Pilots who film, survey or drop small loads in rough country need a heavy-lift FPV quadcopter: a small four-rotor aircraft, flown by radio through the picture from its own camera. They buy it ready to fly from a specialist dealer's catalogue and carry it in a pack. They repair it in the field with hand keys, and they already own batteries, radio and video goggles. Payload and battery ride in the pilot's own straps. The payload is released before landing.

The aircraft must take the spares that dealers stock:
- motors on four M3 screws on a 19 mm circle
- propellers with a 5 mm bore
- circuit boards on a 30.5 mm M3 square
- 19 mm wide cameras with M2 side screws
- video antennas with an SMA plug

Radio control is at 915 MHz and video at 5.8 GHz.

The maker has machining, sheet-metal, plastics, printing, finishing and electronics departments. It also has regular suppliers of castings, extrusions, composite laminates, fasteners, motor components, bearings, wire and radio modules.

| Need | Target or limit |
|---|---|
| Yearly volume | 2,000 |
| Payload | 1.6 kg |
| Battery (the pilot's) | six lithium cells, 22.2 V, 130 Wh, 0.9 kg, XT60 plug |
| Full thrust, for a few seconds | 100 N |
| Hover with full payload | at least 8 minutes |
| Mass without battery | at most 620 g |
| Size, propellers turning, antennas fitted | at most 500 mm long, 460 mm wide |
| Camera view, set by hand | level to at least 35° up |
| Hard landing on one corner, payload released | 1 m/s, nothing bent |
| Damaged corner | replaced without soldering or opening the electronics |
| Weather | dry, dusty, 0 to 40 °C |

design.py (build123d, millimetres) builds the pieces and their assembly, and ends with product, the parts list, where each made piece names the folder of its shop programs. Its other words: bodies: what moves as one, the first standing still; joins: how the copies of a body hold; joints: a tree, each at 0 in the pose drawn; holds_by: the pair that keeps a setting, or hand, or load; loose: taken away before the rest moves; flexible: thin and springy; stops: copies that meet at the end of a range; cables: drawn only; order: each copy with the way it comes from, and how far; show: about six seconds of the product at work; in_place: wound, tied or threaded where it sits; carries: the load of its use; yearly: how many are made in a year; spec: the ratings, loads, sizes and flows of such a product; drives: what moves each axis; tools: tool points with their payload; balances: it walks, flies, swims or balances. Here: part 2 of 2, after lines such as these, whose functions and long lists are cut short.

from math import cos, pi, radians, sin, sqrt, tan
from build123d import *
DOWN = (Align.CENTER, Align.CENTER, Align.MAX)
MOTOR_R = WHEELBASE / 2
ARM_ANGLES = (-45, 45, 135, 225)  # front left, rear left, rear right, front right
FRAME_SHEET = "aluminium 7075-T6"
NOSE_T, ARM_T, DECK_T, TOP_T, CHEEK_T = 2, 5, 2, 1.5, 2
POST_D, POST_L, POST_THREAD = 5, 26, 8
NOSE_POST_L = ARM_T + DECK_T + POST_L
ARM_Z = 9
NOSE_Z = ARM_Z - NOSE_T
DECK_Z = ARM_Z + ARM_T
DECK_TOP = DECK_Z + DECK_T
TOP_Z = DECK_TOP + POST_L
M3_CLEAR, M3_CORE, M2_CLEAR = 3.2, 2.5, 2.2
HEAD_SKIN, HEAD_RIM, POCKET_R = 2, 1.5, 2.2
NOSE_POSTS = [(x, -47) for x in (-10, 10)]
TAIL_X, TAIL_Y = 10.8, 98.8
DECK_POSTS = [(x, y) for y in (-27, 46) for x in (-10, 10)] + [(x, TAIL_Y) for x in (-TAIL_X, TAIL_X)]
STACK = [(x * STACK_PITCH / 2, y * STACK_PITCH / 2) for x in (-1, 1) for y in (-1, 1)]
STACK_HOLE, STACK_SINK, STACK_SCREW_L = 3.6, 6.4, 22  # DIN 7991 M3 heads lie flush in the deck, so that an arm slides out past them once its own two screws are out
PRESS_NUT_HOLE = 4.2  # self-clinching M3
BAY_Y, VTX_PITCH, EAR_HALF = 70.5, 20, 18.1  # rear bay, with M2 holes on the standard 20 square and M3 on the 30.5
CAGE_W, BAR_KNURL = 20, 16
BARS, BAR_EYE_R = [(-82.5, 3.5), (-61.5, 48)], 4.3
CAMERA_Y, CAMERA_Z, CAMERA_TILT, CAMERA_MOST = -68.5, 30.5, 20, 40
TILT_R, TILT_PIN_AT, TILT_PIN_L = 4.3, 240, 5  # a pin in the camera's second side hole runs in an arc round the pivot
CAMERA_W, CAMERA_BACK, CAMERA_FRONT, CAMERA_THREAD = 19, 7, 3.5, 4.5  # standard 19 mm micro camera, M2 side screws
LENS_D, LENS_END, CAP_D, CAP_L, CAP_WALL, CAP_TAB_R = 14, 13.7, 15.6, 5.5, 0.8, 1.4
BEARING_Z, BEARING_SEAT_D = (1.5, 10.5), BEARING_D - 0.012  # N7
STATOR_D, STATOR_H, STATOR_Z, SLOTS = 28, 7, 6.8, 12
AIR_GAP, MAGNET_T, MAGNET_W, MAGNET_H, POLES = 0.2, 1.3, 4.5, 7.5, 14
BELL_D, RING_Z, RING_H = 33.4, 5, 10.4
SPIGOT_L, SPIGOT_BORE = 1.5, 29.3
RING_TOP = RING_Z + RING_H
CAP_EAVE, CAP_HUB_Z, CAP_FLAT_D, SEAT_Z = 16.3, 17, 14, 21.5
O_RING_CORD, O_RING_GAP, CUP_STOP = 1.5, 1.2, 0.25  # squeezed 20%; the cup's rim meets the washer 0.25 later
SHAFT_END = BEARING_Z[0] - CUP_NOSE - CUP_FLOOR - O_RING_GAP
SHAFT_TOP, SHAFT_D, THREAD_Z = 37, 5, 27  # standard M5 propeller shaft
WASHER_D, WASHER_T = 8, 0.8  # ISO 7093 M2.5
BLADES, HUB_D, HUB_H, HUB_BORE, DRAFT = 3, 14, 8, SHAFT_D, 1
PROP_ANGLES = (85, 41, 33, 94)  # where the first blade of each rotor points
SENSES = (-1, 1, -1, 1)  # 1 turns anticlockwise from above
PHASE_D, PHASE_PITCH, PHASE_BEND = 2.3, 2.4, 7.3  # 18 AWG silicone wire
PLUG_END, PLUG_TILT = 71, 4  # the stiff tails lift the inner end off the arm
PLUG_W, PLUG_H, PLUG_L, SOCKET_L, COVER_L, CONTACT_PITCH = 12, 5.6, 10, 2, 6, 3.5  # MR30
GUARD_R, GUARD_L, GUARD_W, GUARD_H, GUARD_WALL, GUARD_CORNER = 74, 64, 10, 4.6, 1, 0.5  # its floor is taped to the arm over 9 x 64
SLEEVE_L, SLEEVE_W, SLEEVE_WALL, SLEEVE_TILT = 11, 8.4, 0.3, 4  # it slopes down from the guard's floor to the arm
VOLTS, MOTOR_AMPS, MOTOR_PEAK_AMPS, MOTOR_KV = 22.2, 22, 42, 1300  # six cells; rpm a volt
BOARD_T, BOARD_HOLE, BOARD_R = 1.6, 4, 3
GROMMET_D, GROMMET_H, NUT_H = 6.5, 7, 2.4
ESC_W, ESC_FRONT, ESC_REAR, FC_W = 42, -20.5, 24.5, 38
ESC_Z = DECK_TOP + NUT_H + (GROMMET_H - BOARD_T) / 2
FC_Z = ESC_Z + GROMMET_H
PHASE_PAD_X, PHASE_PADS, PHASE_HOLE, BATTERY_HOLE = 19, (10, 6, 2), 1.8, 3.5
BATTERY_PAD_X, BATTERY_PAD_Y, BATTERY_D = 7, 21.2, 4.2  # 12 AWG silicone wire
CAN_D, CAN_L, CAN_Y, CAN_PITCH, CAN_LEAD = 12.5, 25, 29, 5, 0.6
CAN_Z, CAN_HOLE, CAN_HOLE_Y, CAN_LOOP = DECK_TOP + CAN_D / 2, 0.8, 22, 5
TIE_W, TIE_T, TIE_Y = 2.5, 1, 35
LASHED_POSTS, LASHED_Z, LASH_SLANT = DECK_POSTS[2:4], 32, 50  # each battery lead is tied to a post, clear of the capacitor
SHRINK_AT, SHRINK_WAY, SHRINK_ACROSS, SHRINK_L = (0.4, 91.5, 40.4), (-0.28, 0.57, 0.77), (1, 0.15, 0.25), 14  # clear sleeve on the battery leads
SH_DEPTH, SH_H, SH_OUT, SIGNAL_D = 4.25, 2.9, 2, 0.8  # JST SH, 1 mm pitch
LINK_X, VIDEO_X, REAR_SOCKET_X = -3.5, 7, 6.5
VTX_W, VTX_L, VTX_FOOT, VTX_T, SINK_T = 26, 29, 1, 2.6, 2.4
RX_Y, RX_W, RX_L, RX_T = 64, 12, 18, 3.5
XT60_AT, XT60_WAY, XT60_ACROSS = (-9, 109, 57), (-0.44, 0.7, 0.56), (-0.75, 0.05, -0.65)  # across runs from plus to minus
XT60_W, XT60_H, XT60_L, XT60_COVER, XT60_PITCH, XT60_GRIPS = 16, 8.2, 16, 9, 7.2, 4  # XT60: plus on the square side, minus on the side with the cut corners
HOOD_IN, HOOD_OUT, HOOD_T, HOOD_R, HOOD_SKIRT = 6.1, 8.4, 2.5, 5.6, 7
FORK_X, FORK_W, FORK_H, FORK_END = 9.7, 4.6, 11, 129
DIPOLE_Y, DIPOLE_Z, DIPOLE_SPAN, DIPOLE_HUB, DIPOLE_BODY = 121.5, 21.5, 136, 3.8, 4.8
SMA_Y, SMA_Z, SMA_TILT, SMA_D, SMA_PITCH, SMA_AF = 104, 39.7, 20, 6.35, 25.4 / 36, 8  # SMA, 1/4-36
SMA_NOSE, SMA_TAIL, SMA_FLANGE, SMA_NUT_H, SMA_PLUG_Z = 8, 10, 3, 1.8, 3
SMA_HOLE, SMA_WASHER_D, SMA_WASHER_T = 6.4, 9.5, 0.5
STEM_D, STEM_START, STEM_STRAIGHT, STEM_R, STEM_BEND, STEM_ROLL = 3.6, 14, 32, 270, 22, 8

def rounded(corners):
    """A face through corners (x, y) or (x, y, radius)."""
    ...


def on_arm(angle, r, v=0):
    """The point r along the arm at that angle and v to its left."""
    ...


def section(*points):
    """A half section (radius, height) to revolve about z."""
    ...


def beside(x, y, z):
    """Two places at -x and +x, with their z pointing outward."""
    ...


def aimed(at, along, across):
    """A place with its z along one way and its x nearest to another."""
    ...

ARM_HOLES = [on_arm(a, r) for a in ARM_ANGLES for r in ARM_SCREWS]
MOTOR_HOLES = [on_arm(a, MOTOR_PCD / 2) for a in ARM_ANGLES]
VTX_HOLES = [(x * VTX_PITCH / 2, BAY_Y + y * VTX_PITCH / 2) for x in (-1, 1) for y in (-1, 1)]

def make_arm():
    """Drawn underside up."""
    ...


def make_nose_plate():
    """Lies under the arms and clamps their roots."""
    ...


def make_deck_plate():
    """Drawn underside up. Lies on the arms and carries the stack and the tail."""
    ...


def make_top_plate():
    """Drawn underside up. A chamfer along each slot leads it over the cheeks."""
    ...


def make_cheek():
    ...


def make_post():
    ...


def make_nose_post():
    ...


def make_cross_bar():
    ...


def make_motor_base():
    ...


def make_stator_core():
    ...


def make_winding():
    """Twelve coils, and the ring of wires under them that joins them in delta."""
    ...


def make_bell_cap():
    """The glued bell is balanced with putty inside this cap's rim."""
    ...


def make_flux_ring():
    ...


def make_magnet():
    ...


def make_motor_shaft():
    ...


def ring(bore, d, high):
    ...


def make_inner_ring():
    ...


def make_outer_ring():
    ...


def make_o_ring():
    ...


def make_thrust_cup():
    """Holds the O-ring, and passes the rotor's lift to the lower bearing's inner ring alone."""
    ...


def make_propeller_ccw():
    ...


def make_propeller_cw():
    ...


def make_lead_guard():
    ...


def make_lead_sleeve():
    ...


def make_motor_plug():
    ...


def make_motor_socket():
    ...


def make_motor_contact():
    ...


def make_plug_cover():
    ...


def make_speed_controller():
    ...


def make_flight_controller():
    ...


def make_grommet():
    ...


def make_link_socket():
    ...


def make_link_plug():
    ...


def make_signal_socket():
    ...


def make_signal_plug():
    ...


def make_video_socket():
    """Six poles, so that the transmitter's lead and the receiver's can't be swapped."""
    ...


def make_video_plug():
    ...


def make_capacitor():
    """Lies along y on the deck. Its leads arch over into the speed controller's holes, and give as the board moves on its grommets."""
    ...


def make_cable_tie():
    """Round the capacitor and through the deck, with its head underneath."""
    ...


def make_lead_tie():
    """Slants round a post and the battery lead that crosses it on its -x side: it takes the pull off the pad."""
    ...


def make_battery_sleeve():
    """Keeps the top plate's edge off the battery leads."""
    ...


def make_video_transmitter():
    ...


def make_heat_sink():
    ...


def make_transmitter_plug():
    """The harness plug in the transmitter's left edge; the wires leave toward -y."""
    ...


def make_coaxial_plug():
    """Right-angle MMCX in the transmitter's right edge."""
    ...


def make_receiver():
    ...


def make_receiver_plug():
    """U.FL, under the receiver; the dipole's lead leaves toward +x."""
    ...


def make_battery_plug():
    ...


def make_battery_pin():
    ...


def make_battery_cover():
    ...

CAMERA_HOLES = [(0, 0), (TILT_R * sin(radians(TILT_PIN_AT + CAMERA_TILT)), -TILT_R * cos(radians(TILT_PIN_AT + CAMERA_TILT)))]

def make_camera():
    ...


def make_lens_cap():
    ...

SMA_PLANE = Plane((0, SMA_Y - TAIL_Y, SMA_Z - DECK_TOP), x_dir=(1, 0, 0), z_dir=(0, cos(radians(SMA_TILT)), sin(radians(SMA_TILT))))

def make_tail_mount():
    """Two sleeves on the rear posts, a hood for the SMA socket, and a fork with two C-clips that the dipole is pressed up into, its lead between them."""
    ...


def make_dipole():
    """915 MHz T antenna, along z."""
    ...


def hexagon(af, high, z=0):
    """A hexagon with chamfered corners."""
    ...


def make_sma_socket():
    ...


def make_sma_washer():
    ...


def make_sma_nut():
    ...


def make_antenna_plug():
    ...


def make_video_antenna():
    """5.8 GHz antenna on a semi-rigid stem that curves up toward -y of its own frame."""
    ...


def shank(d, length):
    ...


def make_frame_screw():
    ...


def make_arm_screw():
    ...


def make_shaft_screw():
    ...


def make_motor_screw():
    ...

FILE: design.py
def make_stack_screw():
    """DIN 7991 M3."""
    with BuildPart() as screw:
        revolve(section(*shank(3, STACK_SCREW_L), (1.5, -1.7), (3, -0.2), (3, 0), (0, 0)), Axis.Z)
        with BuildSketch():
            RegularPolygon(1, 6, major_radius=False)
        extrude(amount=-1.2, mode=Mode.SUBTRACT)
    return screw.part


def pan_screw(length):
    """ISO 7045 M2."""
    with BuildPart() as screw:
        revolve(Plane.XZ * rounded([*shank(2, length), (1, 0), (2, 0), (2, 1.6, 1), (0, 1.6)]), Axis.Z)
        with Locations((0, 0, 1.6)):
            with PolarLocations(0, 2, angular_range=180):
                Box(2, 0.5, 1, align=DOWN, mode=Mode.SUBTRACT)
    return screw.part


def make_camera_screw():
    return pan_screw(6)


def make_transmitter_screw():
    return pan_screw(5)


def make_tilt_pin():
    """ISO 4026 M2 x 5."""
    with BuildPart() as screw:
        revolve(section(*shank(2, TILT_PIN_L), (1, 0), (0, 0)), Axis.Z)
        with BuildSketch():
            RegularPolygon(0.45, 6, major_radius=False)
        extrude(amount=-1.2, mode=Mode.SUBTRACT)
    return screw.part


def nut(d, af, high):
    with BuildPart() as part:
        add(hexagon(af, high))
        Hole(d / 2)
    return part.part


def make_nut():
    """ISO 4032 M3."""
    return nut(3, 5.5, NUT_H)


def make_press_nut():
    with BuildPart() as part:
        revolve(section((3 / 2, -0.9), (PRESS_NUT_HOLE / 2, -0.9), (PRESS_NUT_HOLE / 2, 0), (3.15, 0), (3.15, 1.5), (3 / 2, 1.5)), Axis.Z)
    return part.part


def make_propeller_nut():
    """DIN 6926 M5 flange nut with a nylon insert."""
    with BuildPart() as part:
        revolve(Plane.XZ * rounded([(0, 0), (5.9, 0), (5.9, 0.8), (3.8, 1.8), (3.8, 7.1, 0.9), (0, 7.1)]), Axis.Z)
        add(hexagon(8, 4.2, 0.8))
        Hole(SHAFT_D / 2)
    return part.part


def make_shaft_washer():
    return ring(2.7, WASHER_D, WASHER_T)


def make_camera_washer():
    return ring(M2_CLEAR, 5, (CAGE_W - CAMERA_W) / 2)


# ================================================================ places
FLIP = Rot(180, 0, 0)
ARMS = [Rot(0, 0, a) * Pos(0, 0, DECK_Z) for a in ARM_ANGLES]  # on top of each arm, x along it
MOTORS = [arm * Pos(MOTOR_R, 0) for arm in ARMS]
ROTORS = [Pos(motor.position) * Rot(0, 0, a) for motor, a in zip(MOTORS, PROP_ANGLES)]
PLUGS = [arm * Pos(PLUG_END, 0) * Rot(0, PLUG_TILT, 0) * Pos(-COVER_L - PLUG_L, 0, PLUG_H / 2) * Plane.YZ.location for arm in ARMS]
SLEEVES = [arm * Pos(GUARD_R + GUARD_L + 0.2 + SLEEVE_L, 0) * Rot(0, SLEEVE_TILT, 0) * Pos(-SLEEVE_L, 0) for arm in ARMS]
CAMERA = Pos(0, CAMERA_Y, CAMERA_Z) * Rot(90 - CAMERA_TILT, 0, 0)
SMA = Pos(0, TAIL_Y, DECK_TOP) * SMA_PLANE.location
XT60 = aimed(XT60_AT, XT60_WAY, XT60_ACROSS) * Pos(0, 0, XT60_COVER)
SHRINK = aimed(SHRINK_AT, SHRINK_WAY, SHRINK_ACROSS)
VTX = Pos(0, BAY_Y, DECK_TOP)
LINKS = [Pos(LINK_X, ESC_FRONT + 1, ESC_Z) * Rot(0, 180, 0), Pos(LINK_X, 1 - FC_W / 2, FC_Z) * Rot(0, 180, 0)]
SIGNALS = [Pos(VIDEO_X, 1 - FC_W / 2, FC_Z) * Rot(0, 180, 0),  # camera
           Pos(-REAR_SOCKET_X, FC_W / 2 - 1, FC_Z + BOARD_T) * Rot(0, 0, 180)]  # receiver
VIDEO_SOCKET = Pos(REAR_SOCKET_X, FC_W / 2 - 1, FC_Z + BOARD_T) * Rot(0, 0, 180)
RX_PLUG = Pos(3.5, RX_Y - RX_L / 2 + 2.5, TOP_Z - RX_T)


if __name__ == "__main__":
    arm, cheek, post, nose_post, cross_bar = make_arm(), make_cheek(), make_post(), make_nose_post(), make_cross_bar()
    base, core, winding, cap, flux_ring = make_motor_base(), make_stator_core(), make_winding(), make_bell_cap(), make_flux_ring()
    magnet, shaft, inner_ring, outer_ring, o_ring = make_magnet(), make_motor_shaft(), make_inner_ring(), make_outer_ring(), make_o_ring()
    cw, ccw, propeller_nut, shaft_washer, shaft_screw = make_propeller_cw(), make_propeller_ccw(), make_propeller_nut(), make_shaft_washer(), make_shaft_screw()
    guard, sleeve, plug, socket, contact, cover = make_lead_guard(), make_lead_sleeve(), make_motor_plug(), make_motor_socket(), make_motor_contact(), make_plug_cover()
    frame_screw, arm_screw, stack_screw, camera_screw, m3_nut = make_frame_screw(), make_arm_screw(), make_stack_screw(), make_camera_screw(), make_nut()
    press_nut, grommet, camera_washer, battery_pin = make_press_nut(), make_grommet(), make_camera_washer(), make_battery_pin()
    motor_screw, transmitter_screw, thrust_cup, lead_tie = make_motor_screw(), make_transmitter_screw(), make_thrust_cup(), make_lead_tie()
    assembly = Compound(children=[
        Pos(0, 0, DECK_TOP) * Rot(0, 180, 0) * make_deck_plate(),  # Deck plate-1
        Pos(0, 0, NOSE_Z) * make_nose_plate(),  # Nose plate-1
        Pos(0, 0, TOP_Z + TOP_T) * Rot(0, 180, 0) * make_top_plate(),  # Top plate-1
        *[place * FLIP * arm for place in ARMS],  # Arm
        *[Pos(x, y, DECK_TOP) * press_nut for x, y in ARM_HOLES],  # Press nut
        *[Pos(x, y, NOSE_Z) * FLIP * arm_screw for x, y in ARM_HOLES],  # Arm screw
        *[Pos(x, y, DECK_TOP) * post for x, y in DECK_POSTS],  # Post
        *[Pos(x, y, ARM_Z) * nose_post for x, y in NOSE_POSTS],  # Nose post
        *[Pos(x, y, DECK_Z) * FLIP * frame_screw for x, y in DECK_POSTS],  # Post screw
        *[Pos(x, y, NOSE_Z) * FLIP * frame_screw for x, y in NOSE_POSTS],  # Post screw
        *[Pos(x, y, TOP_Z + TOP_T) * frame_screw for x, y in DECK_POSTS + NOSE_POSTS],  # Top screw
        *[Pos(x, 0, 0) * Plane.YZ.location * cheek for x in (-CAGE_W / 2 - CHEEK_T, CAGE_W / 2)],  # Cheek
        *[Pos(-CAGE_W / 2, y, z) * Rot(0, 90, 0) * cross_bar for y, z in BARS],  # Cross bar
        *[place * frame_screw for y, z in BARS for place in beside(CAGE_W / 2 + CHEEK_T, y, z)],  # Cage screw
        CAMERA * make_camera(),  # Camera-1
        CAMERA * Pos(0, 0, LENS_END + CAP_WALL) * make_lens_cap(),  # Lens cap-1
        *[place * camera_washer for place in beside(CAMERA_W / 2, CAMERA_Y, CAMERA_Z)],  # Camera washer
        *[place * camera_screw for place in beside(CAGE_W / 2 + CHEEK_T, CAMERA_Y, CAMERA_Z)],  # Camera screw
        *[CAMERA * place * make_tilt_pin() for place in beside(CAGE_W / 2 + CHEEK_T, *CAMERA_HOLES[1])],  # Tilt pin
        *[place * base for place in MOTORS],  # Motor base
        *[place * Pos(x, y, -HEAD_SKIN) * FLIP * motor_screw for place in MOTORS for x, y in MOTOR_HOLES],  # Motor screw
        *[place * Pos(0, 0, STATOR_Z) * core for place in MOTORS],  # Stator core
        *[place * Pos(0, 0, STATOR_Z) * winding for place in MOTORS],  # Winding
        *[place * Pos(0, 0, z) * outer_ring for place in MOTORS for z in BEARING_Z],  # Bearing outer ring
        *[place * Pos(0, 0, z) * inner_ring for place in ROTORS for z in BEARING_Z],  # Bearing inner ring
        *[place * shaft for place in ROTORS],  # Motor shaft
        *[place * cap for place in ROTORS],  # Bell cap
        *[place * Pos(0, 0, RING_Z) * flux_ring for place in ROTORS],  # Flux ring
        *[place * Rot(0, 0, 360 / POLES * k) * Pos(0, 0, RING_TOP - SPIGOT_L - MAGNET_H) * magnet for place in ROTORS for k in range(POLES)],  # Magnet
        *[place * Pos(0, 0, SHAFT_END) * thrust_cup for place in ROTORS],  # Thrust cup
        *[place * Pos(0, 0, SHAFT_END + O_RING_GAP / 2) * o_ring for place in ROTORS],  # O-ring
        *[place * Pos(0, 0, SHAFT_END - WASHER_T) * shaft_washer for place in ROTORS],  # Shaft washer
        *[place * Pos(0, 0, SHAFT_END - WASHER_T) * FLIP * shaft_screw for place in ROTORS],  # Shaft screw
        *[place * Pos(0, 0, SEAT_Z) * cw for place in ROTORS[0::2]],  # Propeller CW
        *[place * Pos(0, 0, SEAT_Z) * ccw for place in ROTORS[1::2]],  # Propeller CCW
        *[place * Pos(0, 0, SEAT_Z + HUB_H) * propeller_nut for place in ROTORS],  # Propeller nut
        *[place * Pos(GUARD_R, 0) * guard for place in ARMS],  # Lead guard
        *[place * sleeve for place in SLEEVES],  # Lead sleeve
        *[place * plug for place in PLUGS],  # Motor plug
        *[place * socket for place in PLUGS],  # Motor socket
        *[place * Pos(k * CONTACT_PITCH, 0, -SOCKET_L - 1) * contact for place in PLUGS for k in (-1, 0, 1)],  # Motor contact
        *[place * end * cover for place in PLUGS for end in (Pos(0, 0, PLUG_L), Pos(0, 0, -SOCKET_L) * FLIP)],  # Plug cover
        *[Pos(x, y, DECK_Z) * FLIP * stack_screw for x, y in STACK],  # Stack screw
        *[Pos(x, y, DECK_TOP) * m3_nut for x, y in STACK],  # Lock nut
        *[Pos(x, y, DECK_TOP + NUT_H + k * GROMMET_H) * grommet for k in (0, 1) for x, y in STACK],  # Grommet
        *[Pos(x, y, DECK_TOP + NUT_H + 2 * GROMMET_H) * m3_nut for x, y in STACK],  # Stack nut
        Pos(0, 0, ESC_Z) * make_speed_controller(),  # Speed controller-1
        Pos(0, 0, FC_Z) * make_flight_controller(),  # Flight controller-1
        *[place * make_link_socket() for place in LINKS],  # Link socket
        *[place * make_link_plug() for place in LINKS],  # Link plug
        *[place * make_signal_socket() for place in SIGNALS],  # Signal socket
        *[place * make_signal_plug() for place in SIGNALS],  # Signal plug
        VIDEO_SOCKET * make_video_socket(),  # Video socket-1
        VIDEO_SOCKET * make_video_plug(),  # Video plug-1
        Pos(0, CAN_Y, CAN_Z) * make_capacitor(),  # Capacitor-1
        Pos(0, TIE_Y, CAN_Z) * make_cable_tie(),  # Cable tie-1
        *[Pos(x, y, LASHED_Z) * Rot(0, 0, 180 * (x < 0)) * lead_tie for x, y in LASHED_POSTS],  # Lead tie
        SHRINK * make_battery_sleeve(),  # Battery lead sleeve-1
        XT60 * make_battery_plug(),  # Battery plug-1
        XT60 * make_battery_cover(),  # Battery plug cover-1
        *[XT60 * Pos(s * XT60_PITCH / 2, 0, -3) * battery_pin for s in (-1, 1)],  # Battery pin
        VTX * make_video_transmitter(),  # Video transmitter-1
        VTX * Pos(0, 0, VTX_FOOT + VTX_T) * make_heat_sink(),  # Heat sink-1
        VTX * Pos(VTX_W / 2, 1, VTX_FOOT) * make_transmitter_plug(),  # Transmitter plug-1
        VTX * Pos(-VTX_W / 2, 1.5, VTX_FOOT + VTX_T / 2) * make_coaxial_plug(),  # Coaxial plug-1
        *[Pos(x, y, DECK_Z) * FLIP * transmitter_screw for x, y in VTX_HOLES],  # Transmitter screw
        Pos(0, RX_Y, TOP_Z) * make_receiver(),  # Receiver-1
        RX_PLUG * make_receiver_plug(),  # Receiver plug-1
        Pos(0, TAIL_Y, DECK_TOP) * make_tail_mount(),  # Tail mount-1
        Pos(0, DIPOLE_Y, DIPOLE_Z) * Rot(0, 90, 0) * make_dipole(),  # Dipole-1
        SMA * make_sma_socket(),  # SMA socket-1
        SMA * make_sma_washer(),  # SMA washer-1
        SMA * Pos(0, 0, SMA_WASHER_T) * make_sma_nut(),  # SMA nut-1
        SMA * make_antenna_plug(),  # Antenna plug-1
        SMA * Rot(0, 0, -STEM_ROLL) * make_video_antenna(),  # Video antenna-1
    ])


# ================================================================ wiring
WIRE_COLOURS = {"black": "#18181a", "red": "#d8232e", "yellow": "#f0c419", "white": "#f2f2ee"}


def point(place, x=0, y=0, z=0):
    return (place * Pos(x, y, z)).position


def way(place, x=0, y=0, z=0):
    return point(place, x, y, z) - place.position


def cable(d, colour, points, start, end, first_body="frame"):
    """A wire through points, which leaves along start and arrives along end."""
    p = [Vector(q) for q in points]
    ways = [Vector(start), *((b - a).normalized() + (c - b).normalized() for a, b, c in zip(p, p[1:], p[2:])), Vector(end)]
    listed = lambda v: [round(k, 2) for k in v]
    return {"d": d, "finish": f"{WIRE_COLOURS[colour]} plastic", "through": [["frame" if k else first_body, listed(q), listed(w.normalized())] for k, (q, w) in enumerate(zip(p, ways))]}


def motor_leads(n):
    """Three tails from the speed controller to the plug, and three leads from the plug to the winding."""
    arm, wires, low = ARMS[n], [], PHASE_D / 2 + SLEEVE_WALL + 0.05
    sx, sy = (1 if k > 0 else -1 for k in on_arm(ARM_ANGLES[n], 1))
    plug, pad_z = PLUGS[n], ESC_Z + BOARD_T + PHASE_D / 2
    rise = [(MOTOR_R - 16 + PHASE_BEND * sin(radians(a)), low + PHASE_BEND * (1 - cos(radians(a)))) for a in range(0, 61, 20)]
    for k, pad_y in zip((-1, 0, 1), PHASE_PADS):
        v = -k * sx * sy
        wires.append(cable(PHASE_D, "black", [
            (sx * PHASE_PAD_X, sy * pad_y, pad_z), (sx * (27 + 2.2 * k), sy * (19.5 - 1.8 * k), pad_z - 2.2),
            point(plug, v * 3.1, 0.1, -SOCKET_L - COVER_L), point(plug, v * CONTACT_PITCH, 0, -SOCKET_L - 1)], (sx, sy * 0.8, 0), way(plug, 0, 0, 1)))
        wires.append(cable(PHASE_D, "black", [
            point(plug, k * CONTACT_PITCH, 0, PLUG_L + 1), *[point(arm, GUARD_R + along, k * PHASE_PITCH, GUARD_H / 2) for along in (0, 5, GUARD_L - 4)],
            *[point(SLEEVES[n], along, k * PHASE_PITCH, low) for along in (0, SLEEVE_L - 3)], *[point(arm, r, k * PHASE_PITCH, z) for r, z in rise]], way(plug, 0, 0, 1), way(arm, 1, 0, 1.7)))
    return wires


def harness(colours, start, start_way, start_row, points, end, end_way, end_row, first_body="frame", twist=0):
    """Thin wires that lie in a row at both ends and run as a bundle between them."""
    path = Spline([start, *points, end], tangents=[start_way, end_way], tangent_scalars=(1, 1))
    steps, wires = max(6, round(path.length / 4)), []
    for k, colour in enumerate(colours):
        place, through = k - (len(colours) - 1) / 2, []
        for i in range(2, steps - 1):
            along, turn = path % (i / steps), 2 * pi * (k / len(colours) + twist * i / steps)
            side = along.cross(Vector(0, 0, 1)).normalized()
            through.append(path @ (i / steps) + (side * cos(turn) + side.cross(along) * sin(turn)) * 0.6)
        wires.append(cable(SIGNAL_D, colour, [Vector(start) + Vector(start_row) * place, *through, Vector(end) + Vector(end_row) * place], start_way, end_way, first_body))
    return wires


def mouth(place, pole=0):
    return point(place, pole, -SH_OUT, SH_H / 2)


def battery_lead(side, colour):
    z, (post_x, post_y) = ESC_Z + BOARD_T + BATTERY_D / 2, LASHED_POSTS[1]
    x, sleeved = side * (post_x - (POST_D + BATTERY_D) / 2), [point(SHRINK, side * BATTERY_D / 2, 0, along) for along in (0, SHRINK_L / 2, SHRINK_L)]
    return cable(BATTERY_D, colour, [(side * BATTERY_PAD_X, BATTERY_PAD_Y, z), (side * 7.2, 33, 29.8), (x, post_y - 3, LASHED_Z), (x, post_y + 3, LASHED_Z), (side * 5, 62, 29.5), (side * 3.6, 77, 30.5), *sleeved,
                                     point(XT60, -side * XT60_PITCH / 2, 0, -XT60_COVER), point(XT60, -side * XT60_PITCH / 2, 0, -3)], (0, 1, 0.45), XT60_WAY)

# Rails. Battery: the user's six lithium cells, 22.2 V (25.2 full), by the XT60 plug (60 A lasting) and two 12 AWG leads to the speed controller.
#   It gives 28 A in a hover with the full payload, and 168 A for seconds at full throttle. As is usual on such craft, the main line has no fuse:
#   the shunt and the flight controller's divider report current and voltage, for the throttle limit and the low-battery alarm.
#   A 1000 uF 50 V can and eight ceramics buffer it; a flat clamp holds surges to 33 V, under the converters' 35 V and the MOSFETs' 40 V.
#   3.3 V, 0.3 A: the speed controller's converter, for its four drive chips. 9 V, 1 A (transmitter), 5 V, 2 A and 3.3 V, 0.5 A: the flight controller's
#   two converters and its regulator, which draw 0.9 A at most with the transmitter's 4 W, behind a 2 A fuse on the speed controller.
#   USB feeds the 5 V rail on the bench. It and the converter each have a Schottky diode, so the port reaches neither the battery rail nor the 9 V.
# Motors: each has a bridge of six 1.4 milliohm MOSFETs and a drive chip on the speed controller, and three 18 AWG leads through its MR30 plug.
#   Hot, the four bridges lose 3.4 W in the loaded hover, 8.3 W at 22 A (the board rises 40 K) and 30 W at 42 A (3 K a second).
#   The loaded hover takes 14 A in the leads, within the plug's lasting 15 A; the winding bears 22 A. Full throttle, 42 A, is over the plug's 30 A: seconds only.
#   They have no brake and no encoder: the drive chip brakes them and reads their back EMF on the same three leads.
# Link, eight wires: fused battery, ground, current, telemetry and four throttle signals between the two boards.
# Camera: 5 V, ground and video from the flight controller, with a service loop under the top plate that leaves 15 mm to spare at full tilt.
# Transmitter: 9 V, ground, video and control; coaxial tail to the SMA socket.
# Receiver: 5 V, ground and a serial pair; coaxial tail to the dipole. Both have a plug, and slack to lift the top plate 25 mm.
# Gyro and barometer sit on the flight controller.
# Stop: the radio's arming switch, or loss of signal, takes the throttle signals away; the battery plug is the isolator.
cables = [
    *[wire for n in range(4) for wire in motor_leads(n)],
    battery_lead(1, "red"),
    battery_lead(-1, "black"),
    *[cable(SIGNAL_D, colour, [mouth(LINKS[0], k - 3.5), (mouth(LINKS[0], k - 3.5) + mouth(LINKS[1], k - 3.5)) / 2 - Vector(0, 4.2, 0), mouth(LINKS[1], k - 3.5)], (0, -1, 0), (0, 1, 0))
      for k, colour in enumerate(["red"] + ["black"] * 7)],
    *harness(["red", "black", "yellow"], point(CAMERA, 0, -3, -CAMERA_BACK), way(CAMERA, 0, 0, -1), (1, 0, 0), [(-1, -56, 24), (-4, -51, 31), (-5, -46, 38), (0, -38, 38), (4, -34, 31), (5.5, -28, 27)],
             mouth(SIGNALS[0], 0.5), (0, 1, 0), (1, 0, 0), "camera"),
    *harness(["red", "black", "white", "yellow"], mouth(VIDEO_SOCKET, -1), (0, 1, 0), (-1, 0, 0),
             [(10.6, 26, 29.5), (11.4, 33, 24.5), (8.6, 40, 19.6), (5.9, 46, 17.8), (8, 51.5, 18.4), (13.6, 54.6, 19), (15.2, 62, 18.6)],
             point(VTX, VTX_W / 2 + 1.5, 1, VTX_FOOT + VTX_T / 2), (0, 1, 0), (0.6, 0, 0.5), twist=2.5),
    *harness(["red", "black", "yellow", "white"], mouth(SIGNALS[1]), (0, 1, 0), (1, 0, 0), [(-3.5, 30, 35), (0, 42, 38), (-1, 53, 36.5), (-2, 66, 35), (-1, 79, 35.5), (0, 82, 38.5)],
             (0, RX_Y + RX_L / 2, TOP_Z - RX_T / 2), (0, -1, 0), (1, 0, 0)),
    cable(1.8, "black", [point(VTX, -VTX_W / 2 - 2.9, -5.5, VTX_FOOT + VTX_T / 2), (-15.4, 57, 20), (-13.5, 51.5, 27), (-11, 57, 33.5), (-10, 68, 32), (-8, 80, 29.5), (-2, 89, 32.5), point(SMA, 0, 0, -SMA_TAIL)],
          (0, -1, 0), way(SMA, 0, 0, 1)),
    cable(1.2, "white", [point(RX_PLUG, 3, 0, -1.1), (10.5, 61, 37), (10.5, 63, 31), (9.5, 57, 26), (4, 57.5, 24.5), (0, 66, 24), (0, 85, 24), (0, 103, DIPOLE_Z), (0, DIPOLE_Y - DIPOLE_BODY / 2, DIPOLE_Z)],
          (1, 0, 0), (0, 1, 0)),
]


# ================================================================ product
def copies(name, first, last=None):
    return [f"{name}-{k}" for k in range(first, (last or first) + 1)]


def share(name, n, each=1):
    """The copies of a piece that belong to arm n."""
    return copies(name, n * each + 1, (n + 1) * each)


def put(names, way=(0, 0, 1), travel=40):
    return {"put": names if isinstance(names, list) else [names], "from": [round(k, 4) for k in way], "travel": travel}


def thread(d, pitch, start, end, male=False):
    return {"male": male, "d": d, "pitch": pitch, "from": start if isinstance(start, list) else [0, 0, start], "to": end if isinstance(end, list) else [0, 0, end]}


def made(folder, material, finish, *threads):
    return {"folder": folder, "material": material, "finish": finish, **({"threads": list(threads)} if threads else {})}


def bought(name, material, finish, grams, *threads):
    return {"bought": name, "material": material, "finish": finish, "grams": grams, **({"threads": list(threads)} if threads else {})}


def tapped_ends(length):
    return thread(3, 0.5, 0, POST_THREAD), thread(3, 0.5, length, length - POST_THREAD)


CARBON, ANODISED, YELLOW, GREY = "#252628 anodised", "#16171a anodised", "#ffd800 plastic", "#707377 plastic"
SMOKE = "#b4ada0 plastic"
BELOW, SIDES = (0, 0, -1), ((1, -1), (2, 1))  # copy and side
ROTOR_NAMES = ["front left rotor", "rear left rotor", "rear right rotor", "front right rotor"]
PROPELLERS = ["Propeller CW-1", "Propeller CCW-1", "Propeller CW-2", "Propeller CCW-2"]
STATOR = "wound stator 2807 for a brushless motor, 12 slots, 1300 rpm/V, 25 V"
MR30 = "MR30 three-pole plug pair with covers, 15 A lasting and 30 A peak"
BATTERY_PLUG = "XT60 battery plug with cover, 60 A"
TRANSMITTER = "video transmitter 5.8 GHz, 7 to 26 V, 4 W, with heat sink and plugs"
RECEIVER = "radio receiver 915 MHz in a sleeve, 5 V 0.3 W, with U.FL plug"
ANTENNA = "video antenna 5.8 GHz with SMA plug, 150 long"
PAYLOAD, BATTERY_KG, THRUST, FULL_RPM = 1.6, 0.9, 25, 21500  # kg, kg, N a rotor at full speed
TORQUE_PER_AMP = 60 / (2 * pi * MOTOR_KV)


def plug_pair(n):
    return share("Motor plug", n) + share("Motor socket", n) + share("Motor contact", n, 3) + share("Plug cover", n, 2)


def motor_steps(n):
    lower, upper = ([f"Bearing outer ring-{k}", f"Bearing inner ring-{k}"] for k in (2 * n + 1, 2 * n + 2))
    return [
        {"group": f"bell {n + 1}", "steps": [{"put": share("Bell cap", n)}, put(share("Motor shaft", n), BELOW), put(share("Flux ring", n), BELOW), put(share("Magnet", n, POLES), BELOW)]},
        {"group": f"motor {n + 1}", "steps": [
            {"put": share("Motor base", n)}, put(upper), put(lower, BELOW), put(share("Stator core", n) + share("Winding", n)), put(f"@bell {n + 1}"),
            put(share("Thrust cup", n), BELOW), put(share("O-ring", n), BELOW), put(share("Shaft washer", n), BELOW), put(share("Shaft screw", n), BELOW)]},
        put(f"@motor {n + 1}"), put(share("Motor screw", n, 4), BELOW), put(share("Lead sleeve", n), way(ARMS[n], -1), 20), put(share("Lead guard", n)), put(plug_pair(n))]


def spin(turns, seconds, **more):
    return {"move": {**{name: 360 * t * s for name, t, s in zip(ROTOR_NAMES, turns, SENSES)}, **more}, "seconds": seconds, "steady": True}


product = {
    "name": "Heavy-lift FPV quadcopter",
    "yearly": 2000,
    "pieces": {
        "Deck plate": made("deck_plate", FRAME_SHEET, CARBON),
        "Nose plate": made("nose_plate", FRAME_SHEET, CARBON),
        "Top plate": made("top_plate", FRAME_SHEET, CARBON),
        "Arm": made("arm", FRAME_SHEET, CARBON),
        "Cheek": made("cheek", FRAME_SHEET, CARBON),
        "Post": made("post", "aluminium 6061-T6", ANODISED, *tapped_ends(POST_L)),
        "Nose post": made("nose_post", "aluminium 6061-T6", ANODISED, *tapped_ends(NOSE_POST_L)),
        "Cross bar": made("cross_bar", "aluminium 6061-T6", "#45464a anodised", *tapped_ends(CAGE_W)),
        "Motor base": made("motor_base", "aluminium 7075-T6", ANODISED),
        "Bell cap": made("bell_cap", "aluminium 7075-T6", ANODISED),
        "Flux ring": made("flux_ring", "mild steel S235", "#303236 paint"),
        "Motor shaft": made("motor_shaft", "stainless steel 420", "stainless steel", thread(SHAFT_D, 0.8, SHAFT_TOP, THREAD_Z, True)),
        "Thrust cup": made("thrust_cup", "brass C360", "brass"),
        "Propeller CW": made("propeller_cw", "PC", SMOKE),
        "Propeller CCW": made("propeller_ccw", "PC", SMOKE),
        "Lead guard": made("lead_guard", "ASA", "#1c1f24 plastic"),
        "Tail mount": made("tail_mount", "TPU", "#1a1a1f plastic"),
        "Speed controller": made("speed_controller", "FR4", "black plastic"),
        "Flight controller": made("flight_controller", "FR4", "black plastic"),
        "Stator core": bought(STATOR, "electrical steel M270-35A", "#1f4a35 paint", 14.9),
        "Winding": bought(STATOR, "copper", "copper", 7.5),
        "Magnet": bought(f"arc magnet N52H {MAGNET_W} x {MAGNET_H} x {MAGNET_T}", "neodymium", "nickel", 0.32),
        "Bearing outer ring": {"bought": "BEARING 684"},
        "Bearing inner ring": {"bought": "BEARING 684"},
        "O-ring": {"bought": "ORING 4x1.5"},
        "Shaft washer": bought("large washer ISO 7093 M2.5", "steel", "zinc steel", 0.28),
        "Shaft screw": {"bought": "ISO7380 M2.5x5"},
        "Propeller nut": bought("flange lock nut DIN 6926 M5", "steel", "zinc steel", 1.7, thread(SHAFT_D, 0.8, 0, 7.1)),
        "Press nut": {"bought": "CLINCH M3"},  # for hard sheet, the kind with a knurled shank
        "Arm screw": {"bought": "ISO7380 M3x12"},
        "Post screw": {"bought": "ISO7380 M3x8"},
        "Top screw": {"bought": "ISO7380 M3x8", "finish": "stainless steel"},
        "Cage screw": {"bought": "ISO7380 M3x8", "finish": "stainless steel"},
        "Motor screw": {"bought": "ISO7380 M3x6"},
        "Stack screw": bought(f"countersunk socket screw DIN 7991 M3x{STACK_SCREW_L}", "steel", "blackened steel", 1.3, thread(3, 0.5, -1.7, -STACK_SCREW_L, True)),
        "Lock nut": {"bought": "ISO4032 M3", "finish": "blackened steel"},
        "Stack nut": {"bought": "ISO4032 M3", "finish": "blackened steel"},
        "Camera screw": {"bought": "ISO7045 M2x6"},
        "Tilt pin": {"bought": "ISO4026 M2x5"},
        "Transmitter screw": {"bought": "ISO7045 M2x5"},
        "Camera washer": bought("nylon washer 2.2 x 5 x 0.5", "PA6", "black plastic", 0.01),
        "Grommet": bought("damping grommet M3 for a 4 mm hole", "silicone", "#e8e8e0 plastic", 0.17),  # 8 high when free, drawn as squeezed
        "Camera": bought("FPV night camera 19 mm with brass M2 inserts, 5 V 0.6 W", "ABS", "#1b1c20 plastic", 6,
                         *[thread(2, 0.4, [s * CAMERA_W / 2, y, z], [s * (CAMERA_W / 2 - CAMERA_THREAD), y, z]) for s in (-1, 1) for y, z in CAMERA_HOLES]),
        "Lens cap": bought("lens cap for a 14 mm lens", "LDPE", "#38393b plastic", 0.3),
        "Lead sleeve": bought("heat-shrink sleeve 6 mm", "LDPE", "#26272a plastic", 0.1),
        "Motor plug": bought(MR30, "PA6", YELLOW, 0.4),
        "Motor socket": bought(MR30, "PA6", YELLOW, 0.35),
        "Motor contact": bought(MR30, "brass", "gold", 0.3),
        "Plug cover": bought(MR30, "PA6", GREY, 0.15),
        "Battery plug": bought(BATTERY_PLUG, "PA6", YELLOW, 1.2),
        "Battery plug cover": bought(BATTERY_PLUG, "PA6", GREY, 0.7),
        "Battery pin": bought(BATTERY_PLUG, "brass", "gold", 1.1),
        "Link socket": bought("JST SH 8-pole socket and plug", "PA6", "white plastic", 0.12),
        "Link plug": bought("JST SH 8-pole socket and plug", "PA6", "white plastic", 0.08),
        "Signal socket": bought("JST SH 4-pole socket and plug", "PA6", "white plastic", 0.07),
        "Signal plug": bought("JST SH 4-pole socket and plug", "PA6", "white plastic", 0.05),
        "Video socket": bought("JST SH 6-pole socket and plug", "PA6", "white plastic", 0.1),
        "Video plug": bought("JST SH 6-pole socket and plug", "PA6", "white plastic", 0.06),
        "Capacitor": bought("low-ESR electrolytic capacitor 1000 uF 50 V", "aluminium", "black plastic", 4.5),
        **{name: {**bought("cable tie 2.5 x 100", "PA6", "black plastic", 0.2), "flexible": True} for name in ("Cable tie", "Lead tie")},
        "Battery lead sleeve": bought("clear heat-shrink sleeve 10 mm", "LDPE", "clear", 0.1),
        "Video transmitter": bought(TRANSMITTER, "FR4", "nickel", 4.5,
                                    *[thread(2, 0.4, [x, y - BAY_Y, 0], [x, y - BAY_Y, VTX_FOOT + VTX_T]) for x, y in VTX_HOLES]),
        "Heat sink": bought(TRANSMITTER, "aluminium", "#5d6d78 anodised", 3.8),
        "Transmitter plug": bought(TRANSMITTER, "PA6", "white plastic", 0.1),
        "Coaxial plug": bought(TRANSMITTER, "brass", "gold", 0.6),
        "Receiver": bought(RECEIVER, "FR4", "black plastic", 1.2),
        "Receiver plug": bought(RECEIVER, "brass", "gold", 0.05),
        "Dipole": bought("T dipole antenna 915 MHz", "TPU", "black plastic", 3),
        "SMA socket": bought("SMA bulkhead socket 1/4-36", "brass", "gold", 2.4, thread(SMA_D, SMA_PITCH, SMA_NOSE, -HOOD_T, True)),
        "SMA washer": bought("SMA toothed lock washer 1/4", "phosphor bronze", "gold", 0.15),
        "SMA nut": bought("SMA lock nut 1/4-36", "brass", "gold", 0.35, thread(SMA_D, SMA_PITCH, 0, SMA_NUT_H)),
        "Antenna plug": bought(ANTENNA, "brass", "#e2d6b0 plated", 2.6, thread(SMA_D, SMA_PITCH, SMA_PLUG_Z, SMA_NOSE)),
        "Video antenna": bought(ANTENNA, "ABS", "black plastic", 7),
    },
    "bodies": {
        "frame": ["Deck plate-1"],
        **{name: [*(c for piece in ("Motor shaft", "Bell cap", "Flux ring", "Thrust cup", "O-ring", "Shaft washer", "Shaft screw", "Propeller nut") for c in share(piece, n)),
                  *share("Bearing inner ring", n, 2), *share("Magnet", n, POLES), PROPELLERS[n]] for n, name in enumerate(ROTOR_NAMES)},
        "camera": ["Camera-1", *copies("Camera screw", 1, 2), *copies("Camera washer", 1, 2), *copies("Tilt pin", 1, 2)],
        "lens cap": ["Lens cap-1"],
    },
    "joins": [
        *[[nut_, "Deck plate-1", "press"] for nut_ in copies("Press nut", 1, 8)],
        # The inner rings slide on the journal: the O-ring's preload holds the upper one to the shaft's shoulder and the lower one to the thrust cup.
        *[[a, f"{b}-{n + 1}", how] for n in range(4) for piece, each, b, how in (
            ("Stator core", 1, "Motor base", "glue"), ("Bearing outer ring", 2, "Motor base", "press"), ("Motor shaft", 1, "Bell cap", "press"),
            ("Flux ring", 1, "Bell cap", "glue"), ("Magnet", POLES, "Flux ring", "glue"), ("Lead guard", 1, "Arm", "glue")) for a in share(piece, n, each)],
        ["Link socket-1", "Speed controller-1", "solder"], ["Capacitor-1", "Speed controller-1", "solder"],
        *[[socket_, "Flight controller-1", "solder"] for socket_ in ["Link socket-2", "Video socket-1", *copies("Signal socket", 1, 2)]],
        ["Cable tie-1", "Capacitor-1", "tie"], ["Lead tie-1", "Post-3", "tie"], ["Lead tie-2", "Post-4", "tie"],
        ["Receiver-1", "Top plate-1", "glue"], ["Dipole-1", "Tail mount-1", "snap"],
        # Thread locker; the frame's and the motors' screws take it too.
        *[[f"Shaft screw-{k}", f"Motor shaft-{k}", "glue"] for k in range(1, 5)], *[[f"Stack nut-{k}", f"Stack screw-{k}", "glue"] for k in range(1, 5)],
        *[[pin, "Camera-1", "glue"] for pin in copies("Tilt pin", 1, 2)],
    ],
    "joints": [
        *[{"name": name, "type": "hinge", "on": "frame", "moves": name, "at": list(place.position), "axis": [0, 0, 1]} for name, place in zip(ROTOR_NAMES, MOTORS)],
        {"name": "camera tilt", "type": "hinge", "on": "frame", "moves": "camera", "at": [0, CAMERA_Y, CAMERA_Z], "axis": [-1, 0, 0],
         "range": [-CAMERA_TILT, CAMERA_MOST - CAMERA_TILT], "holds_by": ["Camera screw-1", "Cheek-1"]},
        {"name": "lens cap", "type": "slide", "on": "camera", "moves": "lens cap", "at": list(point(CAMERA, 0, 0, LENS_END)), "axis": list(way(CAMERA, 0, 0, 1)),
         "range": [0, 30], "loose": True},  # pulled off before flight
    ],
    "stops": [{"joint": "camera tilt", "at": end, "between": ["Tilt pin-1", "Cheek-1"]} for end in (-CAMERA_TILT, CAMERA_MOST - CAMERA_TILT)],
    "drives": [{"joint": name, "by": [f"Stator core-{n + 1}", f"Flux ring-{n + 1}"], "rated": round(MOTOR_AMPS * TORQUE_PER_AMP, 2), "peak": round(MOTOR_PEAK_AMPS * TORQUE_PER_AMP, 2),
                "speed": FULL_RPM * 6, "brake": False} for n, name in enumerate(ROTOR_NAMES)],
    "tools": [{"on": "Nose plate-1", "at": [0, 0, NOSE_Z], "payload_kg": PAYLOAD}],  # slung in the user's straps
    "balances": True,
    "cables": cables,
    "order": [
        {"put": ["Deck plate-1"]}, put(copies("Press nut", 1, 8)), put(copies("Stack screw", 1, 4), BELOW), put(copies("Lock nut", 1, 4)),
        put(copies("Post", 1, 6)), put(copies("Post screw", 1, 6), BELOW),
        *[put(share("Arm", n), BELOW) for n in range(4)], put("Nose plate-1", BELOW), put(copies("Arm screw", 1, 8), BELOW),
        put(copies("Nose post", 1, 2)), put(copies("Post screw", 7, 8), BELOW),
        *[step for n in range(4) for step in motor_steps(n)],
        {"group": "tail", "steps": [{"put": ["Tail mount-1"]}, put("SMA socket-1", way(SMA, 0, 0, -1)), put("SMA washer-1", way(SMA, 0, 0, 1)),
                                    put("SMA nut-1", way(SMA, 0, 0, 1)), put("Dipole-1", BELOW, FORK_H)]},
        put("@tail"),
        {"group": "speed controller", "steps": [{"put": ["Speed controller-1"]}, put(["Link socket-1", "Link plug-1"], BELOW), put("Capacitor-1"), put(copies("Grommet", 1, 4))]},
        put("@speed controller"), put(["Battery plug-1", "Battery plug cover-1", *copies("Battery pin", 1, 2)]),
        {"put": ["Cable tie-1", *copies("Lead tie", 1, 2)], "in_place": "tied"},
        {"group": "flight controller", "steps": [
            {"put": ["Flight controller-1"]}, put(["Link socket-2", "Link plug-2"], BELOW), put(["Signal socket-1", "Signal plug-1"], BELOW),
            put(["Signal socket-2", "Signal plug-2"]), put(["Video socket-1", "Video plug-1"]), put(copies("Grommet", 5, 8))]},
        put("@flight controller"), put(copies("Stack nut", 1, 4)),
        put(["Video transmitter-1", "Heat sink-1", "Transmitter plug-1", "Coaxial plug-1"]), put(copies("Transmitter screw", 1, 4), BELOW),
        # Each cheek goes in through the nose plate's bay and then outward into its slot, where the cross-bars keep it.
        *[{"put": [f"Cheek-{k}"], "path": [[-side * (CHEEK_T + 1), 0, 0], [0, -50, 0]]} for k, side in SIDES],
        put("Cross bar-1", BELOW), *[put(f"Cage screw-{k}", (side, 0, 0)) for k, side in SIDES],
        put("Camera-1", (0, -1, 0)), put(copies("Camera washer", 1, 2)), put("Lens cap-1", way(CAMERA, 0, 0, 1)),
        *[put(f"{piece}-{k}", (side, 0, 0)) for k, side in SIDES for piece in ("Camera screw", "Tilt pin")],
        {"group": "lid", "steps": [{"put": ["Top plate-1"]}, put(["Receiver-1", "Receiver plug-1"], BELOW)]},
        # The lid is pushed forward as its screws are tightened: that rocks the cage tight between soles, shoulders and the slots' ends.
        put("@lid", travel=20), put(copies("Top screw", 1, 8)), put("Cross bar-2"), *[put(f"Cage screw-{k + 2}", (side, 0, 0)) for k, side in SIDES],
        put("Battery lead sleeve-1", way(SHRINK, 0, 0, 1), 3),  # with the leads, which are bent up into the notch once the lid is on
        put(["Antenna plug-1", "Video antenna-1"], way(SMA, 0, 0, 1)),
        put(PROPELLERS), put(copies("Propeller nut", 1, 4)),
    ],
    "show": [
        {"move": {"lens cap": 30}, "seconds": 0.4},
        {"move": {"camera tilt": -CAMERA_TILT}, "seconds": 0.5}, {"move": {"camera tilt": 15}, "seconds": 0.6},
        spin((1, 1, 1, 1), 1), spin((5, 5, 5, 5), 1.4), spin((8, 10, 10, 8), 1.2), spin((13, 13, 15, 11), 1.2)],
    "carries": [{"on": ["Nose plate-1"], "newtons": round(9.81 * PAYLOAD)}, {"on": ["Top plate-1"], "newtons": round(9.81 * BATTERY_KG)}],
    "spec": {"grams": 600, "volts": VOLTS, "mates": [["Motor base-1", "PCD 19"]],
             "loads": [{"on": f"Arm-{n + 1}", "newtons": THRUST, "way": [0, 0, 1], "at": list(place.position)} for n, place in enumerate(MOTORS[:2])]},  # the right arms mirror these
}
